**Hand-over: gait-training exoskeleton for a group of rehabilitation centres**

I visited a group of centres that teach adults with paralysed or weak legs to walk again. They want a battery-powered lower-limb exoskeleton that moves hips and knees through each step. The patient balances on forearm crutches and a helper walks behind. We expect to sell 60 a year.

**Patients:** 160 to 190 cm tall, up to 100 kg, hips 320 to 390 mm wide. They keep their own flat shoes on, EU 38 to 45; a size 43 sole is 92 mm across the heel and 115 mm across the ball. Several patients share one device each day, so leg length and hip width must change by hand, without tools.

**What it must do**
- Take 350 mm steps in 1.5 s each, and climb 180 mm stairs.
- Let the patient sit with hips and knees at 90 degrees, and rise with the help of the crutches.
- Keep the toes off the floor when the calf and shin muscles do nothing.
- Let the patient start a step without letting go of a crutch.
- Pass 700 mm doorways at every setting, crutches aside.
- Not drop the patient if power fails. With the emergency stop pressed and the electronics dead, the helper must still be able to lower the patient into a chair.

**Limits**
- 26.23 kg, including two crutches.
- Four hours of training per charge, from the packs they stock: lithium-ion, 25.55 V, 5.7 Ah, 133 x 70 x 39 mm.
- The helper's tablet, 195.4 x 134.8 x 6.3 mm, rides on the back.
- Indoors, 10 to 35 °C, wiped with disinfectant daily.
- Assessment to IEC 80601-2-78.

**Money and service:** the works cost should stay near 25,000 euro, with no more than 10,000 euro of tooling for the whole series. Their own workshop has hand tools and wants to swap a failed unit itself.

# The design

**1. What a step, a stair and a chair ask of the joints**

I size for 125 kg of patient and device, or 1,226 N. On the ball of one foot, 125 mm ahead of the ankle, that gives 153 N m at the ankle.

Rising with level thighs and the weight over the seat, 440 mm behind the knees, would take 1,226 N x 0.44 m / 2 = 270 N m a knee. Four such drives would break the mass limit. The brief allows the crutches to help, so I choose 110 N m at peak. Two knees then lift the full weight up to 220 / 1,226 = 179 mm behind them: the patient leans forward and pushes.

In a 1.5 s step the knee bends 60 degrees and returns in about 1.2 s. That is 100 deg/s on average and 157 at the peak of a smooth curve.

**2. A drive that lies flat against the leg**

- **Gearing:** a frameless motor of 0.5 N m sits beside a strain wave gear of 100 to 1. A belt from 30 to 42 teeth joins them, 140 to 1 in all.
- **Torque:** 0.5 x 140 at 68 % efficiency gives 47 N m continuously. The gear limits the peak to 110 N m.
- **Speed:** 4,000 / 140 = 28.6 rpm, or 171 deg/s without load.
- **Bearing:** one crossed roller bearing, 70 x 100 x 13, carries the next link, tilting moments included.

The alternative is a motor in line with the gear. It stands about 30 mm further out on each side. At the widest settings the device is about 670 mm wide, so it would grow to about 730 and miss the doorway. Without the belt, the same motor would also give only 34 N m.

All four joints use the same drive, except for the bearing retainer, whose stop pins sit differently in each. This serves the cost aim, with 240 of most pieces a year, and a spare drive suits any joint once it has the right retainer.

**3. Standing when the power fails**

A spring-applied brake of 0.8 N m on the motor shaft holds 0.8 x 140 = 112 N m, more than the drive's own peak. A brake at the joint itself would need 140 times the torque.

The emergency stop drops the leg relays and cuts the brakes' feed, whatever the software does. While it is latched, two guarded buttons on the back each lift one leg's brakes. The motors are then loaded with a resistor, so that the knee gives way slowly; I estimate 45 deg/s under 70 N m.

Steel pins in closed grooves end each driven joint's travel about 2 degrees past the software limits.

**4. Lengths set by hand that still carry torque**

Patients of 160 to 190 cm have thighs of about 392 to 466 mm. With shoe and foot unit they measure about 488 to 574 mm from knee to floor. The settings are 370 to 490 and 420 to 590.

The thigh has two rails, 98 mm apart between centres, which carry 110 N m as 1.1 kN each. A plain cam clamp of 3 kN holds at most 2 x 0.2 x 3 = 1.2 kN by friction on both faces, which leaves almost no reserve. I therefore put V teeth of 2.5 mm pitch under each thigh lever, which hold about 4.5 kN.

Below the knee one T-headed strut, 30 mm wide, slides in a grooved bar. It leans 7 degrees inward to bring the ankle close to the shoe. Hip width runs on two slides in the back frame.

**5. An ankle without a motor**

Driven ankles would add 0.95 kg each in motor, gear, bearing and brake alone, at the far end of the leg. A spring behind the pivot does the job: 7.9 N/mm x 12 mm x 22 mm = 2.1 N m, against about 1.3 N m from foot, shoe and plate.

The toes-up stop acts 22 mm in front of the pivot and takes 153 / 0.022 = 7 kN. The link there is heat-treated 42CrMo4, with an eye 12 mm thick. The stop itself is a screw. Held by a nylon patch alone it could back out, and the patient would pitch forward, so a second screw, M8 x 8, is tightened against it in the same thread.

A plate inside the shoe would mean altering every patient's shoes. A 6 mm aluminium plate with a strapped tray goes under them instead.

**6. Holding the patient**

Padded cuffs with ratchet straps hold thigh and shin. The thigh cuff's arm is 6 mm 7075 rolled to 60 mm inside radius: 6 / 126 = 4.8 % strain, below the 7 % at which this alloy may crack. A corset, shoulder straps and a seat strap hold the trunk. The remote sits in the end of the right crutch's grip.

**7. Four hours, and cables that follow the legs**

The drives average about 4 x 0.5 A x 25.55 V = 51 W. One pack of 146 Wh would last under three hours. Two give 291 Wh, or 73 W over four hours, which leaves 22 W for brakes and electronics.

One harness a leg runs from the back along the pelvic arm and loops into the hip. A second loop inside the thigh takes up 120 mm of travel. Nothing electrical lies below the knee.

**8. Sixty a year without moulds**

Sixteen kinds of plastic piece cannot be cut from sheet, and moulds for them would share the 10,000 euro tooling limit. That is 625 euro a mould, which buys none of this size, so they are printed in nylon powder. Printing also allows undercuts and slits.

**Making**
- Housings, knee links, rails, struts and arms: 7075-T6, milled; all but the rails are black anodised.
- Hubs, flanges and retainers: 7075-T6, turned, then drilled.
- Shafts: stainless steel 303, turned; ankle links and pins: 42CrMo4, milled and turned.
- Sheet pieces: laser-cut; cuff shells and thigh carriers also rolled, the thigh shield bent.
- Covers, trays, pack and remote: PA12, printed; visible covers painted.
- Corset, straps and pads: cut flat, then sewn, riveted or glued.
- Bought: motors, gears, brakes, bearings, belts, cam levers, buckles, batteries and crutches.

**Assembly and service**
1. Build each drive: motor and brake, gear and output, belt, encoders, motor module.
2. Join hip and knee drives through the rails.
3. Build the back: frame, width slides, plate, pack, boards, batteries and handles.
4. Fit pelvic arms and thighs; lay the harnesses; fit covers, shanks, feet and cuffs.
5. Close the pack; fit corset, straps and crutches.

To swap a drive, take off its covers and the thigh shield, unplug it, free its cables, and undo six M5 screws at the link and three at each rail. At the hip the seat strap's anchor comes off first; at the knee the two thigh levers do, and the thigh cuff's carrier and its block, with four M5 screws.

**Check against the brief**
- **Mass, 26.23 kg:** missed. The pieces add up to about 30.1 kg. Without the crutches that is 28.9 kg, which raises the ankle case from 153 to 158 N m. I must ask the buyer whether 30.1 kg can stand, plus what the changes below add.
- **Height:** met in the legs; the fit of the shoulder straps is to be tested. **Hip width:** met. The clear width between the seat strap's rivets runs from 291 to 431 mm.
- **Settings without tools:** met for leg length and hip width. Hip tilt, foot angle and the cuffs' sideways place need a key.
- **Shoes:** missed. The tray fits size 43; other sizes need further trays. I must draw them for 38 to 45. The present rim clears the foot bracket by under 1 mm, so the larger trays must sit further inward, and the largest is to be checked on the foot plate.
- **100 kg patient:** not met. I estimate 395 MPa at the end of the strut's slot at its longest setting, against a yield of about 460 in plate this thick. A margin of 1.16 is too little for a part loaded at every step: the strut must get thicker, by an amount to be worked out for fatigue and then tested, and heavier with it. At the shortest setting its upper end clears the knee link by under 1 mm, so metal added there needs room in the link, whose own strength must then be checked again.
- **Steps and stairs:** the angles are met (hip -21 to 108, knee -2 to 112 degrees). On the shortest legs, hips at 12 degrees fore and aft span 2 x 880 x sin 12° = 366 mm, and 72 at the hip with 88 at the knee lifts the foot 290 mm. Speed is not shown: 157 of 171 deg/s leaves 8 % before any load, so it must be worked out at the packs' lowest voltage; if it falls short, the motor needs a faster winding. Nor is torque on a stair, where one knee lifts the full weight only up to 110 / 1,226 = 90 mm behind it. The crutches' share must be worked out; if it is too much for the patient, the drives must get stronger. Speed and torque under load are then to be tested.
- **Sitting at 90 degrees:** the joints allow it; the fit on a chair is to be tested. **Rising:** to be tested; it works only leaning forward and pushing.
- **Toe lift:** to be tested.
- **Starting a step from the crutch:** to be tested; the remote's keys lie just beyond the grip, but the thumb's reach and the radio link are untried.
- **700 mm doorway:** met, 2 x (305 + 30) = 670 mm over the knee covers and about 672 over the shin levers, at the widest setting with the longest thighs tilted 3 degrees outward.
- **Power failure and lowering:** not met with both packs flat or cut off; the rest is to be tested. The brakes close without power, but the release buttons need some charge in one of the packs. Without it the patient is stuck standing, so the release needs a small battery of its own, checked at every start.
- **Four hours:** to be tested; the margin is small. Packs aged to 80 % of their charge give 58 W, only 7 more than the drives take, so the age at which to replace them must be worked out.
- **Tablet:** met; its cradle is 196.4 x 7.5 mm inside. **Packs:** the trays, 133.6 x 70.6 mm, leave 0.6 mm, or 0.2 in a print 0.3 % too small. The stocked packs must be measured, and the trays widened if any run large.
- **Disinfectant, temperature and IEC 80601-2-78:** to be tested.
- **Swapping a unit with hand tools:** to be tested.
- **Cost and tooling:** not costed; prices for every piece and tool must be gathered before release. The common drive, the bare gear set in our own housing and the printed covers serve them.

Weak spots: the corset only suits girths of 900 to 1,040 mm, and smaller and larger ones must follow; only the medium thigh cuff is ready, and a small and a large one must follow (the large one needs a width setting of at least 430 mm, which leaves 401 between the seat strap's rivets for hips of 390 at most, so its fit on narrower patients must be tried).

**Not yet safe to stand in**

The model that follows has none of these changes yet. The strut, the release battery and the open sums for speed and stairs hold up its release; until the other trays, corsets and cuffs exist, it is only for patients whom the present ones fit.

design.py (build123d, millimetres) builds the pieces and their assembly, and ends with product, the parts list, where each made piece names the folder of its shop programs. Its other words: bodies: what moves as one, the first standing still; joins: how the copies of a body hold; joints: a tree, each at 0 in the pose drawn; stops: copies that meet at the end of a range; couples: gears, screws, belts and cables; followers: pushed along until they touch; springs: their two ends; order: each copy with the way it comes from, and how far; show: about six seconds of the product at work; slings: cloth or cord fast to two bodies; carries: the load of its use; yearly: how many are made in a year; spec: the ratings, loads, sizes and flows of such a product; drives: what moves each axis; balances: it walks, flies, swims or balances; harnesses: wires and cables with their ends, holds and runs, cut to length; tolerances: datums, sizes and fits that matter, by piece. Part 1 of 5:

FILE: design.py
"""Powered gait-training exoskeleton: driven hips and knees, sprung ankles, battery back, corset, cuffs and two crutches."""

import math
from collections import namedtuple

from build123d import *


# ---------------------------------------------------------------- settings and ranges
HIP_WIDTH, HIP_WIDTHS = 410, (320, 460)
THIGH, THIGHS = 440, (370, 490)
SHANK, SHANKS = 500, (420, 590)  # knee to sole
HIP_RANGE, KNEE_RANGE = (-21, 108), (-2, 112)  # flexion counts as positive
ANKLE_RANGE = (-15, 25)  # toes down counts as positive
TILT_RANGE, EVERSION_RANGE = (-3, 4), (0, 5)
BACK_RANGE, THIGH_CUFF_RANGE, SHIN_REACH_RANGE, SHIN_CUFF_RANGE = (-50, 10), (-8, 42), (0, 40), (0, 30)
KNEE_Z, HIP_Z = SHANK, SHANK + THIGH

# ---------------------------------------------------------------- fastenings
PITCH = {3: 0.5, 4: 0.7, 5: 0.8, 6: 1, 8: 1.25, 10: 1.5}
CLEAR = {3: 3.4, 4: 4.5, 5: 5.5, 6: 6.6, 8: 9}
PILOT, SMALL_PILOT = 2.3, 1.7  # for tapping screws 2.9 and 2.2
LEAD_IN, PLAY = 0.5, 0.1
PRESS = 0.02  # a reamer so much under size grips an m6 pin; one so much over size lets it slide
STUD_SLOT = 6.2  # for the M6 stud of a cam lever, where it is milled; laser-cut slots have the clearance of a screw
WASHERS = {4: (4.3, 9, 0.8), 5: (5.3, 10, 1), 6: (6.4, 12, 1.6), 8: (8.4, 16, 1.6)}  # ISO 7089: bore, outside, thickness
NUT_END, NUT_KEY, NUT_W, NUT_T = 7, 10, 14, 6  # a slide nut is keyed by a dowel, NUT_KEY beside its thread
TICK_W, TICK_DEPTH, TICK_STEP = 1, 0.2, 5
TOOTH_PITCH, TOOTH_DEPTH, TEETH_W, MESH = TICK_STEP / 2, 1, 18, 0.75  # V teeth of 90 degrees lock the settings that carry load: 4.5 kN under a cam's 3 kN
LOCK_END, LOCK_T, CAM_PIVOT, CAM_WASHER_T, CAM_STROKE = 7.5, 7, 13, 4, 1.2  # the open cam lets a lock plate ride out of the teeth
RIVET_HOLE, STRAP_RIVETS, STRAP_PLATE_T = 4.2, (-15, 0, 15), 2

# ---------------------------------------------------------------- drive module: Z is the joint's axis, outward; X runs along the thigh
LINK_Z, LINK_FACE, LINK_R, NECK = -2, 10, 54, 22
LEG_X = HIP_WIDTH / 2 - LINK_Z
HOUSING_Z, HOUSING_TOP, BARREL_R, TAIL_HALF, TAIL_END = 17, 47, 57, 39, 180
ROLLER_BORE, ROLLER_OD, ROLLER_TOP = 70, 100, 30  # crossed roller bearing 70 x 100 x 13
NIP = 0.2  # retainer and flange bear on its rings, which may be 0.1 thin, and stand off housing and hub by this much
BARREL_Z = HOUSING_Z + 2  # the outer ring stands out of the barrel, and centres the retainer
HUB_Z = HOUSING_Z + NIP
SPLINE_OD, SPLINE_Z, SPLINE_TOP, CUP_OD, CUP_BOSS, CUP_Z = 85, 35, 42, 63, 40, 24  # short-cup strain wave set, size 25
WAVE_Z, WAVE_BORE = 35.5, 24
WEB_BEARING_Z, HUB_BEARING_Z, PLATE_BEARING_Z, BEARING_W = 41, 19, 21, 5
INPUT_D, INPUT_OD, MOTOR_D, MOTOR_OD = 10, 19, 8, 16  # bearings 6800 and 688
INPUT_SEAT, MOTOR_SEAT = (round(d + 0.02, 2) for d in (INPUT_OD, MOTOR_OD))  # H7, with retaining compound
SPIGOT_D, RETAINER_Z, SEAL_D, SEAL_Z = 24, 11, 77, 14
STATOR_OD, STATOR_ID, STATOR_Z, STACK, WINDING, ROTOR_BORE = 60, 43, 28.5, 10, 4.5, 33
MOTOR_PLATE_D, MOTOR_PLATE_Z, MOTOR_PLATE_TOP = 73, 19.5, 23
BRAKE_D, BRAKE_Z, BRAKE_HUB_Z, BRAKE_HUB_TOP = 56, 5.5, 11, 18
BELT_PITCH, BELT_W, MOTOR_TEETH, GEAR_TEETH, GEAR_RATIO = 3, 9, 30, 42, 100
MOTOR_X, IDLER_AT, IDLER_THROW, IDLER_TOP, IDLER_FLATS = 95.4, (50, -14.3), 1.8, 60.8, 8  # HTD 3M belt of 303; the eccentric takes 302 to 304
PULLEY_Z, PULLEY_TOP, MAGNET_TOP, MAGNET_H, ENCODER_Z = 47.6, 59, 59.2, 2.5, 61
BELT_Z = (PULLEY_Z + PULLEY_TOP) / 2
IDLER_SCREW = (IDLER_AT[0] + IDLER_THROW, IDLER_AT[1])
FLAT_DEPTH, KEY_W, KEY_L, KEY_DEPTH, KEY_Z = 0.5, 2, 8, 1.2, 51.3  # a flat for the brake, keys DIN 6885 A 2 x 2 x 8 for the pulleys
KEY_ENDS = [(0, KEY_Z + end * (KEY_L - KEY_W) / 2) for end in (-1, 1)]
ROD_D, ROD_Z, ROD_THREAD, FLANGE_TOP = 5, 10.5, 6, 18.5
MOTOR_SHAFT_Z, MOTOR_THREAD = BRAKE_HUB_Z + 0.3, 8.5
BAY_X, BAY_HALF, BAY_FLOOR, BOARD_Z, BOARD_T = 129, 35, 21, 25, 1.6
DRIVER_X, DRIVER_L, DRIVER_W, DRIVER_TAB, BUS_Y = 152.5, 44, 68, 3.5, 19.5
DRIVER_HOLES = [(-17.5, -29), (17.5, -29), (0, 29.5)]
HEAT_PAD_AT, HEAT_PAD_L, HEAT_PAD_W, HEAT_PAD_T = (164.5, -7), 17, 32, 1.2  # squeezed to 1
ENCODER_FROM, ENCODER_TO, ENCODER_W = -33, 122, 21
ENCODER_POSTS = [(-28, 0), (61, 2), (109, 15)]  # the outer two stand beyond the sensors, in the thin web
MOTOR_LEADS_AT, BRAKE_HOLE_AT = (118.5, -11), (123, -33)
CLIP_AT, CLIP_REACH, NOTCH_Y, TIE_X, TIE_Z, TIE_HOLE, CABLE_D = (108, 25), 8.5, 26, 174.5, 44, 3.4, 7.5
CLIP_SCREW = (CLIP_AT[0], CLIP_AT[1] + CLIP_REACH)
BOOT_SCREWS, BOOT_SLIT, BOOT_BORE = [(-50, -9), (-50, 9), (98, 34.5)], 5, 6.7  # its neck squeezes the braided harness of 7.1
DUCT, DUCT_W = [(-53, 0), (-41, 0, 15), (-22, 30, 20), (42, 26.3, 200), (CLIP_AT[0] - 6, CLIP_AT[1])], 11  # the middle line of the boot's duct, round pulley and belt
COVER_SCREWS = [(x, y) for x in (-36, 36) for y in (-36, 36)]
RELIEF_Z = 35
BLOCK_FROM, BLOCK_TO, BLOCK_H, BLOCK_DOWEL_L = 51, 76, 20, 30  # under the thigh carrier: its screws hold 105 N m by friction alone, against the cuff's 73
BLOCK_SCREWS, BLOCK_DOWELS = [(56, -28), (56, 28), (70.5, -33.5), (70.5, 33.5)], [(63, -33.5), (63, 33.5)]
DOWEL_FLOAT = 0.4  # the thigh carrier takes the second dowel in a slot that points at the first
DOWEL_SLOT = [(BLOCK_DOWELS[1][0], BLOCK_DOWELS[1][1] + end * DOWEL_FLOAT) for end in (-1, 1)]
DOWELS = [(0, -26), (0, 26)]
STOP_R, STOP_D, STOP_GROOVE, OVERRUN = 48, 6, 6.6, 2
ARM_ANGLE = 120  # of the pelvic arm from the hanging thigh, over the rear


def ring(diameter, count, start=0.0, centre=(0, 0)):
    """The points of a bolt circle."""
    return [(centre[0] + diameter / 2 * math.cos(a), centre[1] + diameter / 2 * math.sin(a)) for a in (math.radians(start + 360 * k / count) for k in range(count))]


def turn(point, angle):
    c, s = math.cos(math.radians(angle)), math.sin(math.radians(angle))
    return (point[0] * c - point[1] * s, point[0] * s + point[1] * c, *point[2:])


MOTOR_AT, ROTOR_HOLE, ROTOR_HOLES = (MOTOR_X, 0), 8, ring(20, 6)
RETAINER_SCREWS, SPLINE_SCREWS, CUP_HOLES, WAVE_SCREWS = ring(107, 8), ring(75, 12, 15), ring(32, 12, 15), ring(30, 4, 45)
CUP_DOWELS = CUP_HOLES[::4]  # of the reducer's momentary 184 N m they take the 64 that friction leaves: 4 kN, if one bears alone
CUP_DOWEL_HOLE, CUP_DOWEL_POSITION = 4.05, 0.03  # the cup is ordered with these holes, so that its pilot alone centres it
CUP_SCREWS = [hole for hole in CUP_HOLES if hole not in CUP_DOWELS]
FLANGE_SCREWS, LINK_SCREWS, MOTOR_PLATE_SCREWS, BRAKE_SCREWS = ring(52, 6), ring(66, 6, 30), ring(66.5, 4, 45), ring(50, 3, 60)
STOP_ANGLES = {name: (middle - 90, middle + 90) for name, middle in (("hip", ARM_ANGLE + sum(HIP_RANGE) / 2), ("knee", 180 - sum(KNEE_RANGE) / 2))}
STOP_HOLES = {f"{hand} {name}": [turn((STOP_R, 0), side * rear * a) for a in STOP_ANGLES[name]] for hand, side in (("left", 1), ("right", -1)) for name, rear in (("hip", 1), ("knee", -1))}
RETAINER_DOWELS = [turn(RETAINER_SCREWS[0], side * 112.5) for side in (1, -1)]  # they take the blow of a stop, and let the retainer on in one position only

# Turned profiles as (radius, z)
HUB_PROFILE = [(9, HUB_Z), (ROLLER_BORE / 2 - LEAD_IN, HUB_Z), (ROLLER_BORE / 2, HUB_Z + LEAD_IN), (ROLLER_BORE / 2, ROLLER_TOP), (38.5, ROLLER_TOP), (38.5, 32.5), (38, 33), (32.5, 33), (32.5, CUP_Z + 1),
               (CUP_BOSS / 2 + 0.3, CUP_Z + 1), (CUP_BOSS / 2, CUP_Z + 0.7), (CUP_BOSS / 2, CUP_Z), (INPUT_SEAT / 2 + 0.3, CUP_Z), (INPUT_SEAT / 2, CUP_Z - 0.3), (INPUT_SEAT / 2, HUB_BEARING_Z), (8.5, HUB_BEARING_Z), (8.5, HUB_Z + LEAD_IN)]
FLANGE_PROFILE = [(CLEAR[3] / 2, 7), (SPIGOT_D / 2 - 0.52, 7), (SPIGOT_D / 2 - 0.02, 7.5), (SPIGOT_D / 2 - 0.02, LINK_FACE), (39, LINK_FACE), (39.5, LINK_FACE + LEAD_IN), (39.5, SEAL_Z - 1), (SEAL_D / 2, SEAL_Z - 1), (SEAL_D / 2, SEAL_Z + 1),
                  (39.5, SEAL_Z + 1), (39.5, HOUSING_Z - LEAD_IN), (39, HOUSING_Z), (8.48, HOUSING_Z), (8.48, FLANGE_TOP - 0.3), (8.18, FLANGE_TOP), (CLEAR[3] / 2, FLANGE_TOP)]
RETAINER_PROFILE = [(40.5, RETAINER_Z), (BARREL_R, RETAINER_Z), (BARREL_R, BARREL_Z - NIP), (ROLLER_OD / 2 + 0.32, BARREL_Z - NIP), (ROLLER_OD / 2 + 0.02, BARREL_Z - NIP - 0.3), (ROLLER_OD / 2 + 0.02, HOUSING_Z),
                    (43.5, HOUSING_Z), (43.5, HOUSING_Z - 0.5), (39.75, HOUSING_Z - 0.5), (39.75, RETAINER_Z + 1.3)]
MOTOR_PLATE_PROFILE = [(7, MOTOR_PLATE_Z), (MOTOR_PLATE_D / 2, MOTOR_PLATE_Z), (MOTOR_PLATE_D / 2, MOTOR_PLATE_TOP), (STATOR_OD / 2, MOTOR_PLATE_TOP), (STATOR_OD / 2, 24.2), (STATOR_OD / 2 - 0.3, 24.5), (28.7, 24.5), (28.7, MOTOR_PLATE_TOP),
                       (11, MOTOR_PLATE_TOP), (11, 26), (MOTOR_SEAT / 2 + 0.3, 26), (MOTOR_SEAT / 2, 25.7), (MOTOR_SEAT / 2, PLATE_BEARING_Z), (7, PLATE_BEARING_Z)]
INPUT_SHAFT_PROFILE = [(3, HUB_BEARING_Z), (4.7, HUB_BEARING_Z), (INPUT_D / 2, HUB_BEARING_Z + 0.3), (INPUT_D / 2, CUP_Z), (6, CUP_Z), (6, WAVE_Z - 3), (19.5, WAVE_Z - 3), (19.5, WAVE_Z), (WAVE_BORE / 2 - 0.01, WAVE_Z),
                       (WAVE_BORE / 2 - 0.01, 38.5), (11.5, 39), (6, 39), (6, WEB_BEARING_Z), (INPUT_D / 2, WEB_BEARING_Z), (INPUT_D / 2, 55.1), (4.7, 55.4), (3, 55.4)]
MOTOR_SHAFT_PROFILE = [(0, MOTOR_SHAFT_Z), (3.5, MOTOR_SHAFT_Z), (MOTOR_D / 2, MOTOR_SHAFT_Z + LEAD_IN), (MOTOR_D / 2, 26), (5, 26), (5, 26.5), (17.5, 26.5), (17.5, STATOR_Z - 1), (ROTOR_BORE / 2 - 0.02, STATOR_Z - 1), (ROTOR_BORE / 2 - 0.02, 39), (16, 39.5), (5, 39.5),
                       (5, WEB_BEARING_Z), (MOTOR_D / 2, WEB_BEARING_Z), (MOTOR_D / 2, MAGNET_TOP - 0.3), (3.7, MAGNET_TOP), (3.05, MAGNET_TOP), (3.05, MAGNET_TOP - MAGNET_H), (0, MAGNET_TOP - MAGNET_H)]
ECCENTRIC_PROFILE = [(0, HOUSING_TOP), (6, HOUSING_TOP), (6, BELT_Z - BEARING_W), (4.99, BELT_Z - BEARING_W), (4.99, IDLER_TOP - 0.3), (4.7, IDLER_TOP), (0, IDLER_TOP)]
ROD_PROFILE = [(0, ROD_Z), (ROD_D / 2 - 0.41, ROD_Z), (ROD_D / 2 - 0.01, ROD_Z + 0.7), (ROD_D / 2 - 0.01, 55.9), (4, 55.9), (4, MAGNET_TOP), (3.05, MAGNET_TOP), (3.05, MAGNET_TOP - MAGNET_H), (0, MAGNET_TOP - MAGNET_H)]

# ---------------------------------------------------------------- thigh telescope and covers, in the drive module's frame
Band = namedtuple("Band", "corners t")  # a bent strip: the corners of its middle line as (x, y, inner radius), and its thickness
RAIL_FROM, RAIL_Z, RAIL_W, RAIL_IN, RAIL_OUT = 52, 30, 50, 43, 55
RAIL_TO = THIGHS[0] - RAIL_FROM
SLIDER_FROM, SLIDER_TO, SEAT_TO, SLIDER_W, SLIDER_T = 56, 248, 121, 26, 11
RAIL_SCREWS, FLANK_THREAD, RAIL_THREAD = (64, 77, 114), 10.3, 7.5
THIGH_LEVER_X = 190  # from the knee; both rails are locked, so that they carry the peak torque as chords, with 1.1 kN
NOSE_L, NOSE_W = 10, 33  # the rails' ends are narrowed, to lie behind the lids
PLATE_FROM, PLATE_TO, PLATE_T = 150, 305, 2
PLATE_SCREWS, PLATE_SCREW_Y = (158, 228, 297), 50
LOOP_TIES = [(210, 33), (222, 7)]
SHIELD = Band([(-RAIL_OUT, 0.75), (-41, 0.75, 2), (-18, 12.2, 2), (18, 12.2, 2), (41, 0.75, 2), (RAIL_OUT, 0.75)], 1.5)  # passes 2.2 over the screws of the knee's encoder board
COVER_HALF, COVER_EDGE, COVER_CROWN, COVER_WALL, COVER_SEAM = 62, 61, 73, 2.5, 11
HIP_COVER_L, KNEE_COVER_L, LID_FROM = 168, 200, 45
LID_SCREW_Y, LID_RECESS, LID_BOSS_Z, END_GAP, LID_WEB = 58.7, 6, 2, 0.5, 2
KNEE_NECK = (-3, 40)  # rear and front edge: it is set forward, to stay 25 off lid and carrier at the stop

# ---------------------------------------------------------------- shank: X runs down the bar, Z outward
SHANK_LEAN, SHANK_X, SHANK_Z = 7, 210.5, 223
LEAN_COS, LEAN_SIN = math.cos(math.radians(SHANK_LEAN)), math.sin(math.radians(SHANK_LEAN))
SHANK_RANGE = tuple((length - SHANK) / LEAN_COS for length in SHANKS)
BAR_FROM, BAR_TO, BAR_W, BAR_PAD_W, BAR_PAD_TO, BAR_SEAT_W, BAR_WALL, BAR_GROOVE = -170, 55, 42, 54, -136, 70, 10, 8  # bar and strut stay 25 off the knee cover at the stop
BAR_SCREWS = [(x, y) for x in (BAR_FROM + 8, BAR_PAD_TO - 9) for y in (-20.5, 20.5)]
STRUT_FROM, STRUT_W, STRUT_T, SHANK_LEVER_ALONG = -100, 30, 14, 5
STRUT_SLOT_FROM, STRUT_SLOT_TO = SHANK_LEVER_ALONG - SHANK_RANGE[1], SHANK_LEVER_ALONG + NUT_KEY - SHANK_RANGE[0]  # the bridge over it ties the strut's halves, and has their full thickness
LIP, STRUT_HEAD, STRUT_GROOVE = 3, 4.3, 4  # the bar's lips hold the strut's T head, over 50 at the longest setting
STRUT_NECK = STRUT_W - 2 * LIP - 0.4
SHANK_PITCH, LOCK_RIM, LOCK_RIM_T = TOOTH_PITCH / LEAN_COS, 2.5, 2.5
ANKLE_X, ANKLE_Z = 177, 100
ANKLE_ALONG = (SHANK_Z - ANKLE_Z) * LEAN_COS + (SHANK_X - ANKLE_X) * LEAN_SIN
ANKLE_OFF = (SHANK_Z - ANKLE_Z) * LEAN_SIN - (SHANK_X - ANKLE_X) * LEAN_COS
ANKLE_BLOCK_H, ANKLE_BLOCK_W, ANKLE_BLOCK_T, FORK_GAP, CHEEK = 97, 60, 30, 14.2, 8  # a bush in each cheek: 75 N m of roll and the stop's 7 kN press its edge with 85 MPa
ANKLE_PIN_D, ANKLE_BUSH_D, ANKLE_LINK_T, ANKLE_EYE_R, WING, SPRING_Y = 12, 14, 12, 11, 33, 22
ANKLE_PIN_R, STRUT_END, FORK_HALF = (ANKLE_PIN_D - 0.02) / 2, ANKLE_ALONG + 16, FORK_GAP / 2 + CHEEK + PLAY  # f7, as the wrapped bushes ask
ANKLE_EYE_D = round(ANKLE_PIN_D - 0.05, 2)  # grips the pin
CIRCLIP_Z, CIRCLIP_GROOVE, CIRCLIP_SLOT, CIRCLIP_ROOM = FORK_HALF + PLAY, 11.5, 1.1, 20  # DIN 471, 12 x 1
ANKLE_PIN_PROFILE = [(0, -CIRCLIP_Z - 1.5), (7.5, -CIRCLIP_Z - 1.5), (8.5, -CIRCLIP_Z - 0.5), (8.5, -CIRCLIP_Z), (ANKLE_PIN_R, -CIRCLIP_Z), (ANKLE_PIN_R, CIRCLIP_Z + 1.9), (ANKLE_PIN_R - 0.2, CIRCLIP_Z + 2.3), (0, CIRCLIP_Z + 2.3)]
THRUST_L, THRUST_BALL = 25, 5.5  # the toes-up stop takes 7 kN on the flat of its swivelling ball
TOES_DOWN = math.radians(ANKLE_RANGE[1])
FORK_DEPTH = (WING - 1) * math.sin(TOES_DOWN) + 1 - math.cos(TOES_DOWN) - math.sqrt(FORK_GAP**2 - ANKLE_LINK_T**2) / 2  # its floor stops the rear wing
PLUNGER_R, PLUNGER_L, STEM_D, STEM_L, STEM_TOP, SPRING_BORE, PLUG_THREAD, STOP_THREAD = 4.2, 32, 4, 40, 64, 8.5, 13, 44
PLUNGER_PROFILE = [(0, 0), (PLUNGER_R, 0, PLUNGER_R), (PLUNGER_R, PLUNGER_L), ((STEM_D + PLAY) / 2, PLUNGER_L), ((STEM_D + PLAY) / 2, STEM_TOP - STEM_L), (0, STEM_TOP - STEM_L)]
PLUNGER_RISE = (SPRING_Y * math.tan(TOES_DOWN) + PLUNGER_R / math.cos(TOES_DOWN) - PLUNGER_R) / LEAN_COS
SPRING_OD, SPRING_WIRE, SPRING_COILS, SPRING_FREE = 8, 1.5, 23, 67  # lifts the toes with 2.1 N m, against 1.3 of foot, shoe and plate; 350 to 770 MPa in a stride
SPRING_FITTED = ANKLE_BLOCK_H - 10 - PLUNGER_L
EVERSION_DROP, EVERSION_ARM, BRACKET_T, LAP = 30, 40, 16, 10
EVERSION_SWING = round(EVERSION_ARM * math.radians(EVERSION_RANGE[1] / 2), 2)
EVERSION_SCREWS, BRACKET_THREAD = [(EVERSION_DROP, 0), (EVERSION_DROP + EVERSION_ARM, -EVERSION_SWING)], 15.5  # the lower one runs in a slot, which ends the eversion

# ---------------------------------------------------------------- foot, strapped under a shoe of size 43: X outward from the heel's middle, Y rearward from the ankle, Z up from the floor
FOOT_X, HEEL_Y, TOE_Y, HEEL_HALF, BALL_HALF = 112, 75, -220, 50, 62  # inside the tray 94 at the heel and 118 at the ball, for a sole of up to 92 and 115
BALL_X, BRACKET_X = BALL_HALF - HEEL_HALF, ANKLE_X - FOOT_X
TREAD_T, SOLE_T, TRAY_FLOOR, TRAY_WALL = 3, 6, 2.5, 3  # 125 kg on the ball of the foot, 153 N m at the ankle, stress the plate with 200 MPa
SOLE_TOP, BRACKET_TOE, SOLE_THREAD = TREAD_T + SOLE_T, -68, 11.5
SOLE_SCREWS, TRAY_SCREWS = [(BRACKET_X, y) for y in (-19, -39, -59)], [(0, 62), (-38, -74), (30, -30), (-28, -192), (46, -186)]
SOLE_SLOTS, SOLE_SLOT_W = [((-22, -20), (-22, 38)), ((20, 4), (20, 38))] + [((BALL_X + x, -116), (BALL_X + x, end)) for x, end in ((-38, -162), (0, -194), (38, -152))], 30
TOES = [(BALL_X + BALL_HALF, -165, 60), (46, TOE_Y, 35), (-HEEL_HALF, TOE_Y, 45), (-HEEL_HALF, HEEL_Y, 48), (HEEL_HALF, HEEL_Y, 48)]
TRAY_OUTLINE = TOES + [(HEEL_HALF, -55, 60), (BALL_X + BALL_HALF, -105, 20)]
SOLE_OUTLINE = TOES + [(HEEL_HALF, 20, 20), (BRACKET_X + 11, -6, 8), (BRACKET_X + 11, -80, 100)]
ANKLE_RIVET, ANKLE_STRAP_TILT, TOE_RIVET = (17, 35), 45, (-125, 30)  # (y, z)

# ---------------------------------------------------------------- cuffs: X outward, Y rearward from the cuff's back, Z up
RIVET_PAIR, RIVET_PLATE_L, RIVET_PLATE_W, RIVET_PLATE_T = (-6, 6), 28, 16, 1.5  # the shin's 920 N bear on a strap's holes with 10 MPa, or 19 if one strap takes all
RIVET_PLATE_HOLES = [(x, 0) for x in RIVET_PAIR]
Cuff = namedtuple("Cuff", "half depth rivets", defaults=[[y - 2 for y in RIVET_PAIR]])  # the straps' rivets count from half its depth
THIGH_CUFFS = {"small": Cuff(62, 134), "medium": Cuff(76, 162), "large": Cuff(98, 200)}  # 102, 130 and 174 wide in the pad, for hips from 320, 350 and 430; all fit one carrier
THIGH_CUFF, SHIN_CUFF = THIGH_CUFFS["medium"], Cuff(68, 138)
SPARE_CUFFS = {size: cuff for size, cuff in THIGH_CUFFS.items() if cuff != THIGH_CUFF}
ANKLE_BINDING, TOE_BINDING = Cuff(HEEL_HALF, 200, [0]), Cuff(BALL_HALF, 108, [0])  # the foot's straps are built like those of a cuff, on one rivet a side
CUFF_H, SHELL_H, SHELL_T, PAD_T, CUFF_FLAT = 96, 84, 3, 8, 22
CUFF_RISE, CUFF_BACK_H = 40, 56  # a cuff's back lies further from the knee than its straps, so that the cuffs clear each other at every setting
STRAP_W, STRAP_T, STRAP_Z, LADDER_W, LADDER_LIFT, STRAP_END = 24, 3, 30, 18, 6.5, 12
CUFF_SCREW, CUFF_PLATE_W, CUFF_PLATE_H, CUFF_PLATE_T = 10, 42, 40, 6  # it lies flush in a liner, under the whole thickness of the pad
CUFF_SCREWS = [(0, -CUFF_SCREW), (0, CUFF_SCREW)]
SEAM_ANGLES, SEAM_W, SEAM_DEPTH = (5, 40, 75), 1.5, 0.25  # the quilting of a pad, round each of its front corners
THIGH_CUFF_X, THIGH_CUFF_Y, THIGH_CUFF_UP = 106, 80, 149
SHIN_CUFF_IN, SHIN_CUFF_Y, SHIN_CUFF_ALONG = 117, 58, -145
CARRIER_X, CARRIER_END, THIGH_CARRIER_W = LEG_X + HOUSING_Z - BLOCK_H, 9, 48  # at the peak torque the thigh cuff pulls with 600 N: 260 MPa, or 370 with the cuff set fully inward
CARRIER_FROM, CARRIER_HALF, CARRIER_FOOT_H, CARRIER_ROOT_R = 47, 43, 36, 42
CARRIER_BEND_R, CARRIER_RELIEF = 60, 3  # ten thicknesses; the bend's axis lies across the plate's grain
CARRIER_WAIST = THIGH_CUFF_Y - CARRIER_BEND_R - CARRIER_RELIEF  # the stem's rear edge lies ahead of the bend, so that the foot stays flat
THIGH_CARRIER = Band([(-3, -CARRIER_HALF), (-3, THIGH_CUFF_Y + 3, CARRIER_BEND_R), (THIGH_CUFF_X - THIGH_CUFF_RANGE[1] - CARRIER_END - CARRIER_X, THIGH_CUFF_Y + 3)], 6)
SHIN_CARRIER_W, SHIN_SIDE_T, SHIN_BACK_T, SHIN_CARRIER_FROM = 40, 11, 6, -76  # at the peak torque the shin cuff pulls with 920 N: 215 MPa
CARRIER_ALONG, CARRIER_SEAT = SHIN_CUFF_ALONG + CUFF_RISE, BAR_WALL - 2
KEEPER_L, KEEPER_W, KEEPER_T, KEEPER_PLAY, KEEPER_HOLES = 64, 14, 6, 0.05, [(-26, 0), (26, 0)]  # two keepers take the carrier's 135 N m, with 2.1 kN and 150 MPa
KEEPER_TOP, KEEPERS = CARRIER_SEAT + SHIN_SIDE_T + KEEPER_T, [(CARRIER_ALONG, side * (BAR_SEAT_W - KEEPER_W) / 2) for side in (1, -1)]
KEEPER_SCREWS = [(x + u, y + v) for x, y in KEEPERS for u, v in KEEPER_HOLES]

# ---------------------------------------------------------------- back: X to the wearer's right, Y up from the width slides, Z rearward
BACK_Y, BACK_Z = 146, 1025
FRAME_HALF, FRAME_H, FRAME_WALL, SLIDE_H, SLIDE_T, SLIDE_WEB = 155, 88, 6, 64, 17, 10
FRAME_SCREWS = [(x, y) for x in (-146, -112, -70, 70, 112, 146) for y in (-38, 38)]
WIDTH_RANGE = tuple((width - HIP_WIDTH) / 2 for width in HIP_WIDTHS)
WIDTH_LEVER_X, SLIDE_FROM, ARM_TOP, ARM_CLEAR_R = 125, 47, 28, 67
TILT_X, TILT_ARM, TILT_PIN_D = LEG_X + (LINK_Z + ARM_TOP) / 2, 21, 10
TILT_PIN_DEPTH, TILT_THREAD = 14, 16
ARM_CLIP = (HIP_Z - BACK_Z - SLIDE_H / 2, 137, 15)  # on top of the pelvic arm, in the frame of the hip drive
TILT_MIDDLE = sum(TILT_RANGE) / 2
TILT_PIN_PROFILE = [(0, -12), (4.5, -12), (4.98, -11.5), (4.98, 15.5), (4.5, 16), (0, 16)]
BACK_PLATE_T, BACK_PLATE_TOP, BACK_SLIDE_T = 8, 360, 3  # a fall of 125 kg, caught by the handles at 2 g, bends the plate with 250 MPa
BACK_LEVERS = [(-50, 340), (50, 340)]
BACK_SLIDE_FROM, BACK_SLIDE_TO, BACK_SLIDE_HALF = 225, 432, 108
PACK_HALF, PACK_FROM, PACK_TO, PACK_R, PACK_WALL, PACK_SEAM, PACK_TOP = 115, 48, 318, 28, 2.5, 54, 84
PACK_Y = (PACK_FROM + PACK_TO) / 2
PACK_SCREWS = [(-100, 122), (100, 122), (-22, 300), (22, 300)]
PACK_LID_SCREWS = [(-107.5, 152), (107.5, 152), (-32, 55.5), (32, 55.5), (-60, 310.5), (60, 310.5)]
BATTERY_W, BATTERY_L, BATTERY_T, BATTERY_X, BATTERY_Y, BATTERY_PAD_T = 70, 133, 39, 72, 233, 3
BATTERY_BAR_REACH, BATTERY_PAD_FITTED = 72, 2.1
BOARD_SEAT, POWER_RESTS = 9, [(10, 42), (0, -28)]
POWER_Y, POWER_W, POWER_L, POWER_HOLES = 108, 170, 92, [(x, y) for x in (-80, 80) for y in (-41, 41)]
CONTROL_Y, CONTROL_W, CONTROL_L, CONTROL_HOLES = 205, 62, 84, [(x, y) for x in (-26, 26) for y in (-37, 37)]
COMPUTER_Y, COMPUTER_HOLES = 268, [(x, y) for x in (-29, 29) for y in (-11.5, 11.5)]
LAMPS = [(x, CONTROL_Y + 22) for x in (-12, 0, 12)]
STOP_BUTTON_Z, PANEL_X, PANEL_Z, GLAND_Y, GLAND_Z, GLAND_D = 32, 52, 39, 98, 34, 25
RELEASE_X, RELEASE_Y, GUARD_H = 72, 268, 6  # a button for each leg, on the lid in the helper's sight
TABLET_L, TABLET_T, TABLET_Y = 195.4, 6.3, 84  # iPad mini of the 6th generation, 134.8 high, on its long edge
CRADLE_H, CRADLE_LIFT, CRADLE_SLOT, CRADLE_LIP, CRADLE_SEAT = 100, 4.5, TABLET_T + 1.2, 6, 3
TABLET_SCREWS = [(x, y) for x in (-68, 68) for y in (22, 88)]
HANDLE_X, HANDLE_Y, HANDLE_SPAN, HANDLE_REACH, HANDLE_BEND, HANDLE_D, HANDLE_WALL = 135, 130, 180, 140, 44, 22, 2
HANDLE_SEAT, HANDLE_WIRE_Z, POD_Z, POD_H, FOOT_R, FOOT_SCREWS = 4, 34, 68, 50, 19, ring(30, 3, 90)
HANDLE_FOOT_PROFILE = [(8, 0), (FOOT_R, 0), (FOOT_R, 14), (14, 22), (11.55, 22), (11.05, 21.5), (11.05, HANDLE_SEAT), (8, HANDLE_SEAT)]
HANDLE_PIN_Z, SPRING_PIN_D, SPRING_PIN_L, SPRING_PIN_WALL, SPRING_PIN_CHAMFER, SPRING_PIN_SLOT = 11, 4, 30, 0.8, 0.75, 0.48  # ISO 8752, across each foot and its tube

# ---------------------------------------------------------------- corset and straps, in the product's directions
CORSET_HALF, CORSET_FRONT, CORSET_Z, CORSET_H, CORSET_T = 155, -111, 1080, 225, 4
CORSET_BACK = BACK_Y - BACK_PLATE_T
CORSET_SCREWS = [(x, z) for x in (-45, 45) for z in (5, 85)]
BELLY_W, FOAM_T, BELT_HEIGHTS, WAIST_BELT_W, WAIST_BUCKLE_X, WEBBING_T = 204, 10, (1020, 1127), 38, 58, 1.5
CORSET_GAP, FLAP_T, STAY_X, STAY_W = 80, CORSET_T - WEBBING_T, 66, 32  # the belts draw the gap under the flap shut or let it out: a girth of 900 to 1040
WAIST_BUCKLE_L, CHEST_BUCKLE_L, CHEST_W, CHEST_Z = 62, 44, 20, 1355
SHOULDER_X, SHOULDER_TOP, SHOULDER_W, SHOULDER_SPLAY, SHOULDER_RIVET_Z = 102, 1565, 52, 0.24, 1442
CHEST_Y = CORSET_FRONT - CORSET_T
SIDE_STRAP_X, SIDE_STRAP_W, SIDE_RIVET_Z, SIDE_LOCK_Z, CHEST_LOCK_X = 138, 25, 1226, 1240, 114
BAR_D, LOCK_BAR = 5, 8  # of the bars that webbing turns round, and their distance from the middle of a ladder lock
TAIL_LIFT = BAR_D + WEBBING_T
CORSET = Band([(CORSET_GAP / 2, CORSET_FRONT + 2), (CORSET_HALF - 2, CORSET_FRONT + 2, 62), (CORSET_HALF - 2, CORSET_BACK - 2, 84), (2 - CORSET_HALF, CORSET_BACK - 2, 84), (2 - CORSET_HALF, CORSET_FRONT + 2, 62), (-CORSET_GAP / 2, CORSET_FRONT + 2)], CORSET_T)
SHOULDER_STRAP = Band([(CORSET_BACK - BACK_SLIDE_T - 2, -140), (CORSET_BACK - BACK_SLIDE_T - 2, -2, 100), (CHEST_Y + 2, -2, 130), (CHEST_Y + 2, -305)], 4)
SEAT_SLANT = 30  # the seat strap hangs on the pelvic arms; its Y runs from the hips' axis, rearward and so far down, under the buttocks
ANCHOR_T, SEAT_STRAP_W, SEAT_RIVET_Y, SEAT_LOCK_Y, SEAT_Y = 3, 50, 43, 130, 184  # the ladder locks lie behind the thighs' stride
ANCHOR_POST_D, ANCHOR_POST_L, ANCHOR_POST_Z, ANCHOR_SCREWS = 10, 5, LINK_Z + 1, ring(80, 4, 45)[:2]
POSTS = [turn(screw, -SEAT_SLANT) for screw in ANCHOR_SCREWS]  # on the left pelvic arm, between its pockets, screws and stop groove
ANCHOR_X = LEG_X + ANCHOR_POST_Z - ANCHOR_POST_L - ANCHOR_T / 2
SEAT_X, SEAT_RIVETS = ANCHOR_X - ANCHOR_T / 2 - 2 * WEBBING_T, [(x, SEAT_RIVET_Y) for x in STRAP_RIVETS]
EYE_D = 10  # of the spacers through which screws clamp past cloth

# ---------------------------------------------------------------- crutch: Z up the shaft from the tip, X along the grip
CRUTCH_LENGTHS, CRUTCH_SETTINGS, CRUTCH_SETTING = (740, 940), 10, 5
CRUTCH_STEP = (CRUTCH_LENGTHS[1] - CRUTCH_LENGTHS[0]) / (CRUTCH_SETTINGS - 1)
CRUTCH = CRUTCH_LENGTHS[0] + CRUTCH_SETTING * CRUTCH_STEP
UPPER_D, UPPER_WALL, UPPER_FROM, UPPER_TO = 22, 1.3, 255, 820
LOWER_D, LOWER_WALL, LOWER_FROM, LOWER_TO = 19, 1.5, 16, round(UPPER_TO + 0.9 - CRUTCH_SETTING * CRUTCH_STEP, 1)
CLIP_Z, CLIP_HOLE, SOCKET_Z, TIP_R, TIP_BORE = 545, 6.2, 745, 21, 18.5
CRUTCH_HOLES = [CLIP_Z + (k - CRUTCH_SETTING) * CRUTCH_STEP for k in range(CRUTCH_SETTINGS)]
GRIP_L, GRIP_WALL, FOREARM_LEAN, FOREARM_R, FOREARM_FROM, FOREARM_TO = 125, 4, 14, 41, 110, 242
SOCKET_D, GRIP_FLOOR, GRIP_BORE, GRIP_SPIGOT, DRAFT, CORE_DRAFT = 22.2, 23, 22, 23.6, 1.5, 0.6
SOCKET_CORE, SOCKET_FLOOR, SPIGOT_L, GRIP_SCREW_X, GRIP_SCREW_Z = 20, -24, 17, -12, -15.1
CRUTCH_STEM = [(-50, -4, 4), (-22, -12.5, 12.5, 15), (-12, -16, 22.5, 10), (13, -20.5, 22.5, 15), (42, -26, 7, 60), (80, -33, -9, 60), (130, -49, -33, 60), (205, -57, -50)]  # height, rear and front edge, radius
STEM_HALF = 13
CRUTCH_POSES = {"left": ((322, -419), (-50, 239, 745), (-0.46, -0.89, 0)), "right": ((-434, -261), (110, 130.5, 726), (0.9, -0.4, 0))}
CRUTCH_ASIDE, ELBOW = 220, 300
REMOTE_L, REMOTE_CAP, REMOTE_WALL, REMOTE_KEY_X, REMOTE_SCREEN_X, REMOTE_SCREEN_Z = 47, 4, 2, 14, 27, 16
KEY_Y, SWITCH_Y, KEY_GAP = 19.5, 14.5, 0.3  # a key's face, its switch's tip, and the gap before the switch's 0.2 of travel
REMOTE_SECTION = [(15, -26, 11), (20, 22, 13), (-20, 22, 13), (-15, -26, 11)]
REMOTE_SCREWS, REMOTE_BOARD_Z, REMOTE_BOARD_HOLES = [(0, 12), (0, -20.5)], -2.6, [(7, -11), (7, 11)]
REMOTE_PORT_Y, REMOTE_POWER_Y, REMOTE_RESTS, CELL_L = 5, -7, [(36, -6), (36, 6)], 68

# ---------------------------------------------------------------- nets of the plugs, from pin 1
BUS_PINS = ["+24V"] * 4 + ["BRAKES", "CAN_H"] + ["GND"] * 4 + ["LET_GO", "CAN_L"]
MOTOR_PINS, BRAKE_PINS = ["U", "V", "W"], ["BRAKE_FEED", "BRAKE"]
ENCODER_PINS = ["+3V3", "CS_MOTOR", "SCK", "MISO", "MOSI", "CS_JOINT", "GND"]
LINK_PINS = ["+5V", "ENABLE", "START", "STOP", "VOLTS", "LEFT_ON", "RIGHT_ON", "CAN_H", "CAN_L", "GND"]
COMPUTER_PINS = ["+5V", "TO_COMPUTER", "FROM_COMPUTER", "GND"]
STOP_PINS, RELEASE_PINS = ["SWITCHED", "COIL", "SWITCHED", "SAFE", "RELEASE_FEED", "STOPPED"], ["LET_GO_LEFT", "STOPPED", "STOPPED", "LET_GO_RIGHT"]
CELL_PINS, DISPLAY_PINS = ["CELL", "CELL_HEAT", "GND"], ["+3V3", "SDA", "SCL", "GND"]


# ================================================================ features that the pieces share
def at_z(z):
    return Plane.XY.offset(z)


def block(x0, x1, y0, y1, z0, z1, mode=Mode.ADD):
    with Locations(((x0 + x1) / 2, (y0 + y1) / 2, (z0 + z1) / 2)):
        Box(abs(x1 - x0), abs(y1 - y0), abs(z1 - z0), mode=mode)


def boss(d, z0, z1, points=((0, 0),), plane=Plane.XY, mode=Mode.ADD):
    with Locations(*[plane.location * Pos(x, y, (z0 + z1) / 2) for x, y in points]):
        Cylinder(d / 2, abs(z1 - z0), mode=mode)


def bore(d, z0, z1, points=((0, 0),), plane=Plane.XY):
    boss(d, z0, z1, points, plane, Mode.SUBTRACT)


def countersink(d, mouth, foot, points=((0, 0),), plane=Plane.XY):
    """A cone of 90 degrees from the face at mouth down to the hole of diameter d at foot."""
    depth = abs(foot - mouth)
    with Locations(*[plane.location * Pos(x, y, (mouth + foot) / 2) for x, y in points]):
        Cone(*(d / 2 + depth, d / 2)[:: 1 if foot > mouth else -1], depth, mode=Mode.SUBTRACT)


def seat(d, mouth, floor, points=((0, 0),), plane=Plane.XY):
    """A fitting bore with its lead-in."""
    bore(d, mouth, floor, points, plane)
    countersink(d, mouth, mouth + math.copysign(LEAD_IN, floor - mouth), points, plane)


def tapped(size, mouth, end, points=((0, 0),), plane=Plane.XY):
    """A blind thread; its core hole is three pitches deeper."""
    bore(size, mouth, end, points, plane)
    bore(size - PITCH[size], mouth, end + math.copysign(3 * PITCH[size], end - mouth), points, plane)


def sunk(size, mouth, end, points, plane=Plane.XY):
    """A clearance hole for an ISO 10642 screw."""
    bore(CLEAR[size], mouth, end, points, plane)
    countersink(CLEAR[size], mouth, mouth + math.copysign((2.24 * size - CLEAR[size]) / 2, end - mouth), points, plane)


def rounded_corner(before, corner, after, radius):
    """Start, middle and end of the arc that rounds a corner."""
    p = Vector(corner[:2])
    a, b = (Vector(before[:2]) - p).normalized(), (Vector(after[:2]) - p).normalized()
    half = math.radians(a.get_angle(b)) / 2
    return p + a * radius / math.tan(half), p + (a + b).normalized() * (radius / math.sin(half) - radius), p + b * radius / math.tan(half)


def outline(corners):
    """A face from its corners, each (x, y) or (x, y, radius)."""
    arcs = [rounded_corner(corners[k - 1], c, corners[(k + 1) % len(corners)], c[2]) if len(c) > 2 else (Vector(c),) for k, c in enumerate(corners)]
    edges = []
    for arc, following in zip(arcs, arcs[1:] + arcs[:1]):
        if len(arc) > 1:
            edges.append(Edge.make_three_point_arc(*arc))
        if (following[0] - arc[-1]).length > 1e-6:
            edges.append(Edge.make_line(arc[-1], following[0]))
    return Face(Wire(edges))


def oblong(x0, x1, y0, y1, radius):
    return [(x0, y0, radius), (x1, y0, radius), (x1, y1, radius), (x0, y1, radius)]


def about_x(corners):
    """A half outline and its mirror image in the X axis."""
    return corners + [(c[0], -c[1], *c[2:]) for c in reversed(corners)]


def about_y(corners):
    return corners + [(-c[0], *c[1:]) for c in reversed(corners)]


def prism(corners, z0, z1, plane=Plane.XY, mode=Mode.ADD):
    extrude(plane.offset(z0) * outline(corners), amount=z1 - z0, dir=plane.z_dir, mode=mode)


def pocket(corners, z0, z1, plane=Plane.XY):
    prism(corners, z0, z1, plane, Mode.SUBTRACT)


def trim(corners, plane):
    """Keeps what lies inside the outline, seen square to the plane."""
    prism(corners, -500, 500, plane, Mode.INTERSECT)


def slot_face(a, b, width):
    a, b = Vector(a), Vector(b)
    along = (b - a).normalized() * width / 2
    across = Vector(-along.Y, along.X)
    return Face(Wire([Edge.make_line(a - across, b - across), Edge.make_three_point_arc(b - across, b + along, b + across),
                      Edge.make_line(b + across, a + across), Edge.make_three_point_arc(a + across, a - along, a - across)]))


def slot(a, b, width, z0, z1, plane=Plane.XY, pin=None):
    """A slot; with pin, its ends stop a pin of that diameter at a and at b."""
    short = (Vector(b) - Vector(a)).normalized() * ((width - pin) / 2 if pin else 0)
    extrude(plane.offset(z0) * slot_face(Vector(a) + short, Vector(b) - short, width), amount=z1 - z0, dir=plane.z_dir, mode=Mode.SUBTRACT)


def scale_lines(first, count, step, y, length=6):
    """The ticks of a scale along X; every other one is half as long."""
    return [((first + k * step, y), (first + k * step, y + (length / 2 if k % 2 else length))) for k in range(count)]


def tooth_lines(x0, x1, groove, pitch=TOOTH_PITCH):
    """The V grooves between x0 and x1 of a row that has one at x = groove."""
    return [((groove + k * pitch, -TEETH_W / 2), (groove + k * pitch, TEETH_W / 2)) for k in range(math.ceil((x0 - groove) / pitch), math.floor((x1 - groove) / pitch) + 1)]


def serrate(lines, z):
    """Cuts V grooves in the upper face at z, with the round ends that a pointed cutter leaves."""
    half = outline([(0, 0), (0, -TOOTH_DEPTH), (TOOTH_DEPTH, 0)])
    with BuildPart(mode=Mode.PRIVATE) as groove:
        extrude(Plane.XZ * half, amount=TEETH_W / 2, both=True)
        mirror(about=Plane.YZ)
        with Locations((0, -TEETH_W / 2), (0, TEETH_W / 2)):
            Cone(0, TOOTH_DEPTH, TOOTH_DEPTH, align=(Align.CENTER, Align.CENTER, Align.MAX))
    with Locations(*[(a[0], 0, z) for a, _ in lines]):
        add(groove.part, mode=Mode.SUBTRACT)


def engrave(lines, z):
    extrude([at_z(z) * slot_face(a, b, TICK_W) for a, b in lines], amount=TICK_DEPTH, dir=(0, 0, -1), mode=Mode.SUBTRACT)


def turned(profile, plane=Plane.XY, mode=Mode.ADD):
    revolve(plane.location * (Plane.XZ * outline(profile)), Axis(plane.origin, plane.z_dir), mode=mode)


def bent(band, z0, z1, mode=Mode.ADD):
    """A strip of even thickness along the band's corners, from z0 to z1."""
    points = [Vector(c[:2]) for c in band.corners]
    ways = [(b - a).normalized() for a, b in zip(points, points[1:])]
    sides = {1: [], -1: []}
    for k, corner in enumerate(band.corners):
        before, after = ways[max(k - 1, 0)], ways[min(k, len(ways) - 1)]
        mitre = Vector(-before.Y - after.Y, before.X + after.X) / (1 + before.dot(after))
        for side, corners in sides.items():
            p = points[k] + mitre * side * band.t / 2
            corners.append((p.X, p.Y, *[r + band.t * (before.cross(after).Z * side < 0) for r in corner[2:]]))
    prism(sides[1] + sides[-1][::-1], z0, z1, mode=mode)


def hexagon(across_flats):
    return ring(across_flats / math.cos(math.pi / 6), 6)


def turned_piece(profile):
    with BuildPart() as piece:
        turned(profile)
    return piece.part

def sleeve(inner, outer, z0, z1):
    return turned_piece([(inner / 2, z0), (outer / 2, z0), (outer / 2, z1), (inner / 2, z1)])


def flat_piece(corners, thickness, hole=0.0, points=()):
    with BuildPart() as piece:
        prism(corners, 0, thickness)
        if points:
            bore(hole, 0, thickness, points)
    return piece.part


def other_hand(piece, plane=Plane.XZ):
    with BuildPart() as image:
        mirror(piece, about=plane)
    return image.part


# ================================================================ drive module
def make_drive_housing():
    with BuildPart() as housing:
        with BuildSketch(at_z(HOUSING_Z)) as plan:
            Circle(BARREL_R)
            Rectangle(TAIL_END, 2 * TAIL_HALF, align=(Align.MIN, Align.CENTER))
            fillet(plan.vertices().filter_by_position(Axis.X, 1, BARREL_R - 1), 12)
        extrude(amount=HOUSING_TOP - HOUSING_Z)
        # gear room
        bore(2 * BARREL_R + 1, HOUSING_Z, BARREL_Z)
        seat(ROLLER_OD, BARREL_Z, ROLLER_TOP)
        bore(ROLLER_OD - 9, ROLLER_TOP, SPLINE_Z + 2)
        seat(SPLINE_OD, SPLINE_Z + 2, SPLINE_TOP)
        bore(CUP_OD + 4, SPLINE_TOP, SPLINE_TOP + 1)
        boss(INPUT_OD + 7, WEB_BEARING_Z, HOUSING_TOP)
        seat(INPUT_SEAT, WEB_BEARING_Z, WEB_BEARING_Z + BEARING_W + PLAY)
        bore(INPUT_OD - 2, WEB_BEARING_Z, HOUSING_TOP)
        # motor room
        bore(MOTOR_PLATE_D + 1, HOUSING_Z, MOTOR_PLATE_TOP, [MOTOR_AT])
        seat(STATOR_OD + 0.05, MOTOR_PLATE_TOP, STATOR_Z + STACK, [MOTOR_AT])
        bore(STATOR_OD - 2, STATOR_Z, STATOR_Z + STACK + WINDING + 1, [MOTOR_AT])
        boss(MOTOR_OD + 6, WEB_BEARING_Z, HOUSING_TOP, [MOTOR_AT])
        seat(MOTOR_SEAT, WEB_BEARING_Z, WEB_BEARING_Z + BEARING_W + PLAY, [MOTOR_AT])
        bore(MOTOR_OD - 2, WEB_BEARING_Z, HOUSING_TOP, [MOTOR_AT])
        # reliefs round both rooms, between the bosses
        for side in (1, -1):
            pocket([(x, side * y, *r) for x, y, *r in ((46, 58), (30, 39.3, 5.5), (0, 56.6, 49), (-30, 39.3, 5.5), (-46, 58))], RELIEF_Z, HOUSING_TOP)
        pocket([(42, 45), (42, 25, 20), (49.5, 2, 5.5), (64, 10, 5.5), (68.5, 27, 12), (109, 45)], RELIEF_Z, HOUSING_TOP)
        pocket([(42, -45), (42, -22.5, 5.5), (66, -22.5, 12), (107, -45)], RELIEF_Z, HOUSING_TOP)
        # bay of the motor module: ledges for its screws, a pedestal under its bridges, and room for all pins and pegs
        pocket(oblong(BAY_X, TAIL_END + 20, -BAY_HALF, BAY_HALF, 5.5), BOARD_Z, HOUSING_TOP)
        pocket([(BAY_X + 5, -25, 3.5), (TAIL_END + 20, -25), (TAIL_END + 20, 33), (DRIVER_X + 4, 33, 3.5), (DRIVER_X + 4, 25.5, 3.5), (DRIVER_X - 4, 25.5, 3.5), (DRIVER_X - 4, 33, 3.5),
                (BAY_X, 33, 3.5), (BAY_X, BUS_Y - 5, 3.5), (BAY_X + 5, BUS_Y - 10, 3.5)], BAY_FLOOR, BOARD_Z)
        x, y = HEAT_PAD_AT[0] - HEAT_PAD_L / 2, HEAT_PAD_AT[1] + HEAT_PAD_W / 2
        prism([(x - 5, -26), (TAIL_END, -26), (TAIL_END, y), (x, y, 2), (x, -25, 3.5), (x - 5, -25)], BAY_FLOOR, BOARD_Z - 1)
        # cable ways
        bore(10, STATOR_Z + STACK + WINDING + 1, HOUSING_TOP, [(MOTOR_LEADS_AT[0] - 1.5, MOTOR_LEADS_AT[1] + 0.5)])
        bore(8, HOUSING_Z, HOUSING_TOP, [BRAKE_HOLE_AT])
        bore(2 * CABLE_D, HOUSING_Z, BAY_FLOOR, [(TAIL_END, NOTCH_Y)])
        bore(TIE_HOLE, -TAIL_HALF, -BAY_HALF, [(TIE_X, TIE_Z)], Plane.XZ)
        # screws
        tapped(3, BARREL_Z, BARREL_Z + 7, RETAINER_SCREWS)
        bore(3.1, BARREL_Z, BARREL_Z + 5, RETAINER_DOWELS)
        tapped(5, HOUSING_Z, HOUSING_Z + 12, BLOCK_SCREWS)
        bore(5 + PRESS, HOUSING_Z, HOUSING_Z + 7, BLOCK_DOWELS)
        tapped(3, MOTOR_PLATE_TOP, MOTOR_PLATE_TOP + 7.5, MOTOR_PLATE_SCREWS, Plane((MOTOR_X, 0, 0)))
        sunk(3, HOUSING_TOP, SPLINE_TOP, SPLINE_SCREWS)
        tapped(3, HOUSING_TOP, HOUSING_TOP - 7, COVER_SCREWS + BOOT_SCREWS + [ENCODER_POSTS[1], CLIP_SCREW, IDLER_SCREW])
        bore(3, SPLINE_TOP, HOUSING_TOP, ENCODER_POSTS[::2])
        bore(3, HOUSING_Z, BOARD_Z, DRIVER_HOLES, Plane((DRIVER_X, 0, 0)))
        for side in (1, -1):
            tapped(5, side * TAIL_HALF, side * (TAIL_HALF - FLANK_THREAD), [(x, RAIL_Z) for x in RAIL_SCREWS], Plane.XZ)
    return housing.part


def make_output_hub():
    with BuildPart() as hub:
        turned(HUB_PROFILE)
        bore(4, HOUSING_Z, CUP_Z + 1, CUP_SCREWS + FLANGE_SCREWS)
        bore(4.1, HOUSING_Z, CUP_Z + 1, DOWELS)
        bore(4 - PRESS, HOUSING_Z, CUP_Z + 1, CUP_DOWELS)
    return hub.part


def make_output_flange():
    with BuildPart() as flange:
        turned(FLANGE_PROFILE)
        bore(CLEAR[4], LINK_FACE, HOUSING_Z, FLANGE_SCREWS)
        bore(8, LINK_FACE, LINK_FACE + 4.3, FLANGE_SCREWS)
        bore(5, LINK_FACE, HOUSING_Z, LINK_SCREWS)
        bore(4, LINK_FACE, HOUSING_Z, DOWELS)
        bore(ROD_D, ROD_Z, FLANGE_TOP)  # its floor sets the magnet's gap
    return flange.part


def bearing_retainer(name):
    """Each joint has its own, with the two holes of its stop pins and no others."""
    with BuildPart() as retainer:
        turned(RETAINER_PROFILE)
        bore(CLEAR[3], RETAINER_Z, BARREL_Z, RETAINER_SCREWS)
        for x, y in RETAINER_SCREWS:
            slot((x, y), (1.2 * x, 1.2 * y), 6.6, RETAINER_Z, RETAINER_Z + 2)
        bore(3 - PRESS, RETAINER_Z, BARREL_Z, RETAINER_DOWELS)
        bore(STOP_D - PRESS, RETAINER_Z, BARREL_Z, STOP_HOLES[name])
    return retainer.part


def make_left_hip_retainer():
    return bearing_retainer("left hip")


def make_right_hip_retainer():
    return bearing_retainer("right hip")


def make_left_knee_retainer():
    return bearing_retainer("left knee")


def make_right_knee_retainer():
    return bearing_retainer("right knee")


def make_motor_plate():
    with BuildPart() as plate:
        turned(MOTOR_PLATE_PROFILE)
        bore(CLEAR[3], MOTOR_PLATE_Z, MOTOR_PLATE_TOP, MOTOR_PLATE_SCREWS)
        bore(3, MOTOR_PLATE_Z, MOTOR_PLATE_TOP, BRAKE_SCREWS)
    return plate.part


def keyseat(d):
    slot(*KEY_ENDS, KEY_W, d / 2 - KEY_DEPTH, d, Plane.YZ)


def make_key():
    with BuildPart() as key:
        with BuildSketch():
            SlotOverall(KEY_L, KEY_W)
        extrude(amount=KEY_W)
        chamfer(key.faces().sort_by(Axis.Z)[0].edges() + key.faces().sort_by(Axis.Z)[-1].edges(), 0.2)
    return key.part


def make_input_shaft():
    with BuildPart() as shaft:
        turned(INPUT_SHAFT_PROFILE)
        sunk(3, WAVE_Z - 3, WAVE_Z, WAVE_SCREWS)
        keyseat(INPUT_D)
    return shaft.part


def make_motor_shaft():
    with BuildPart() as shaft:
        turned(MOTOR_SHAFT_PROFILE)
        block(MOTOR_D / 2 - FLAT_DEPTH, MOTOR_D, -4, 4, BRAKE_HUB_Z, BRAKE_HUB_TOP, Mode.SUBTRACT)
        keyseat(MOTOR_D)
        bore(ROTOR_HOLE, MOTOR_PLATE_TOP, WEB_BEARING_Z, ROTOR_HOLES)
        tapped(5, MOTOR_SHAFT_Z, MOTOR_SHAFT_Z + MOTOR_THREAD)
    return shaft.part


def make_idler_eccentric():
    """Turned with a spanner of 8 to tension the belt, then clamped by its screw."""
    with BuildPart() as eccentric:
        turned(ECCENTRIC_PROFILE)
        bore(CLEAR[3], HOUSING_TOP, IDLER_TOP, [(IDLER_THROW, 0)])
        for side in (1, -1):
            block(-6, 6, side * IDLER_FLATS / 2, side * 6, BELT_Z + BEARING_W, IDLER_TOP, Mode.SUBTRACT)
    return eccentric.part


def make_encoder_rod():
    """Carries the joint's magnet through the hollow input shaft; one screw draws it into the output flange."""
    with BuildPart() as rod:
        turned(ROD_PROFILE)
        tapped(3, ROD_Z, ROD_Z + ROD_THREAD)
    return rod.part


def make_heat_pad():
    return flat_piece(oblong(-HEAT_PAD_L / 2, HEAT_PAD_L / 2, -HEAT_PAD_W / 2, HEAT_PAD_W / 2, 2), HEAT_PAD_T)


def make_motor_module():
    corners, end = oblong(-DRIVER_L / 2, DRIVER_L / 2, -DRIVER_W / 2, DRIVER_W / 2, 4), DRIVER_L / 2
    tab = [(end, BUS_Y - 8, 1), (end + DRIVER_TAB, BUS_Y - 5, 1), (end + DRIVER_TAB, BUS_Y + 4, 1), (end, BUS_Y + 6, 1)]  # under the second bus socket
    return flat_piece(corners[:2] + tab + corners[2:], BOARD_T, 3.2, DRIVER_HOLES)


def make_encoder_board():
    """Carries both encoders of a drive: one over the motor shaft, one over the rod from the output."""
    holes, (x, y), half = [(x, -y) for x, y in ENCODER_POSTS], ENCODER_POSTS[-1], ENCODER_W / 2  # it lies face down
    return flat_piece([(ENCODER_FROM, -half, 2), (x - 14, -half, 2), (x - 4, -y - 4.5, 2), (ENCODER_TO, -y - 4.5, 2), (ENCODER_TO, half, 2), (ENCODER_FROM, half, 2)], BOARD_T, 3.1, holes)


def make_roller_outer_ring():
    middle = (HOUSING_Z + ROLLER_TOP) / 2
    return turned_piece([(42.35, HOUSING_Z), (ROLLER_OD / 2, HOUSING_Z, 0.6), (ROLLER_OD / 2, ROLLER_TOP, 0.6), (42.35, ROLLER_TOP), (42.35, middle + 3.3), (45.65, middle), (42.35, middle - 3.3)])
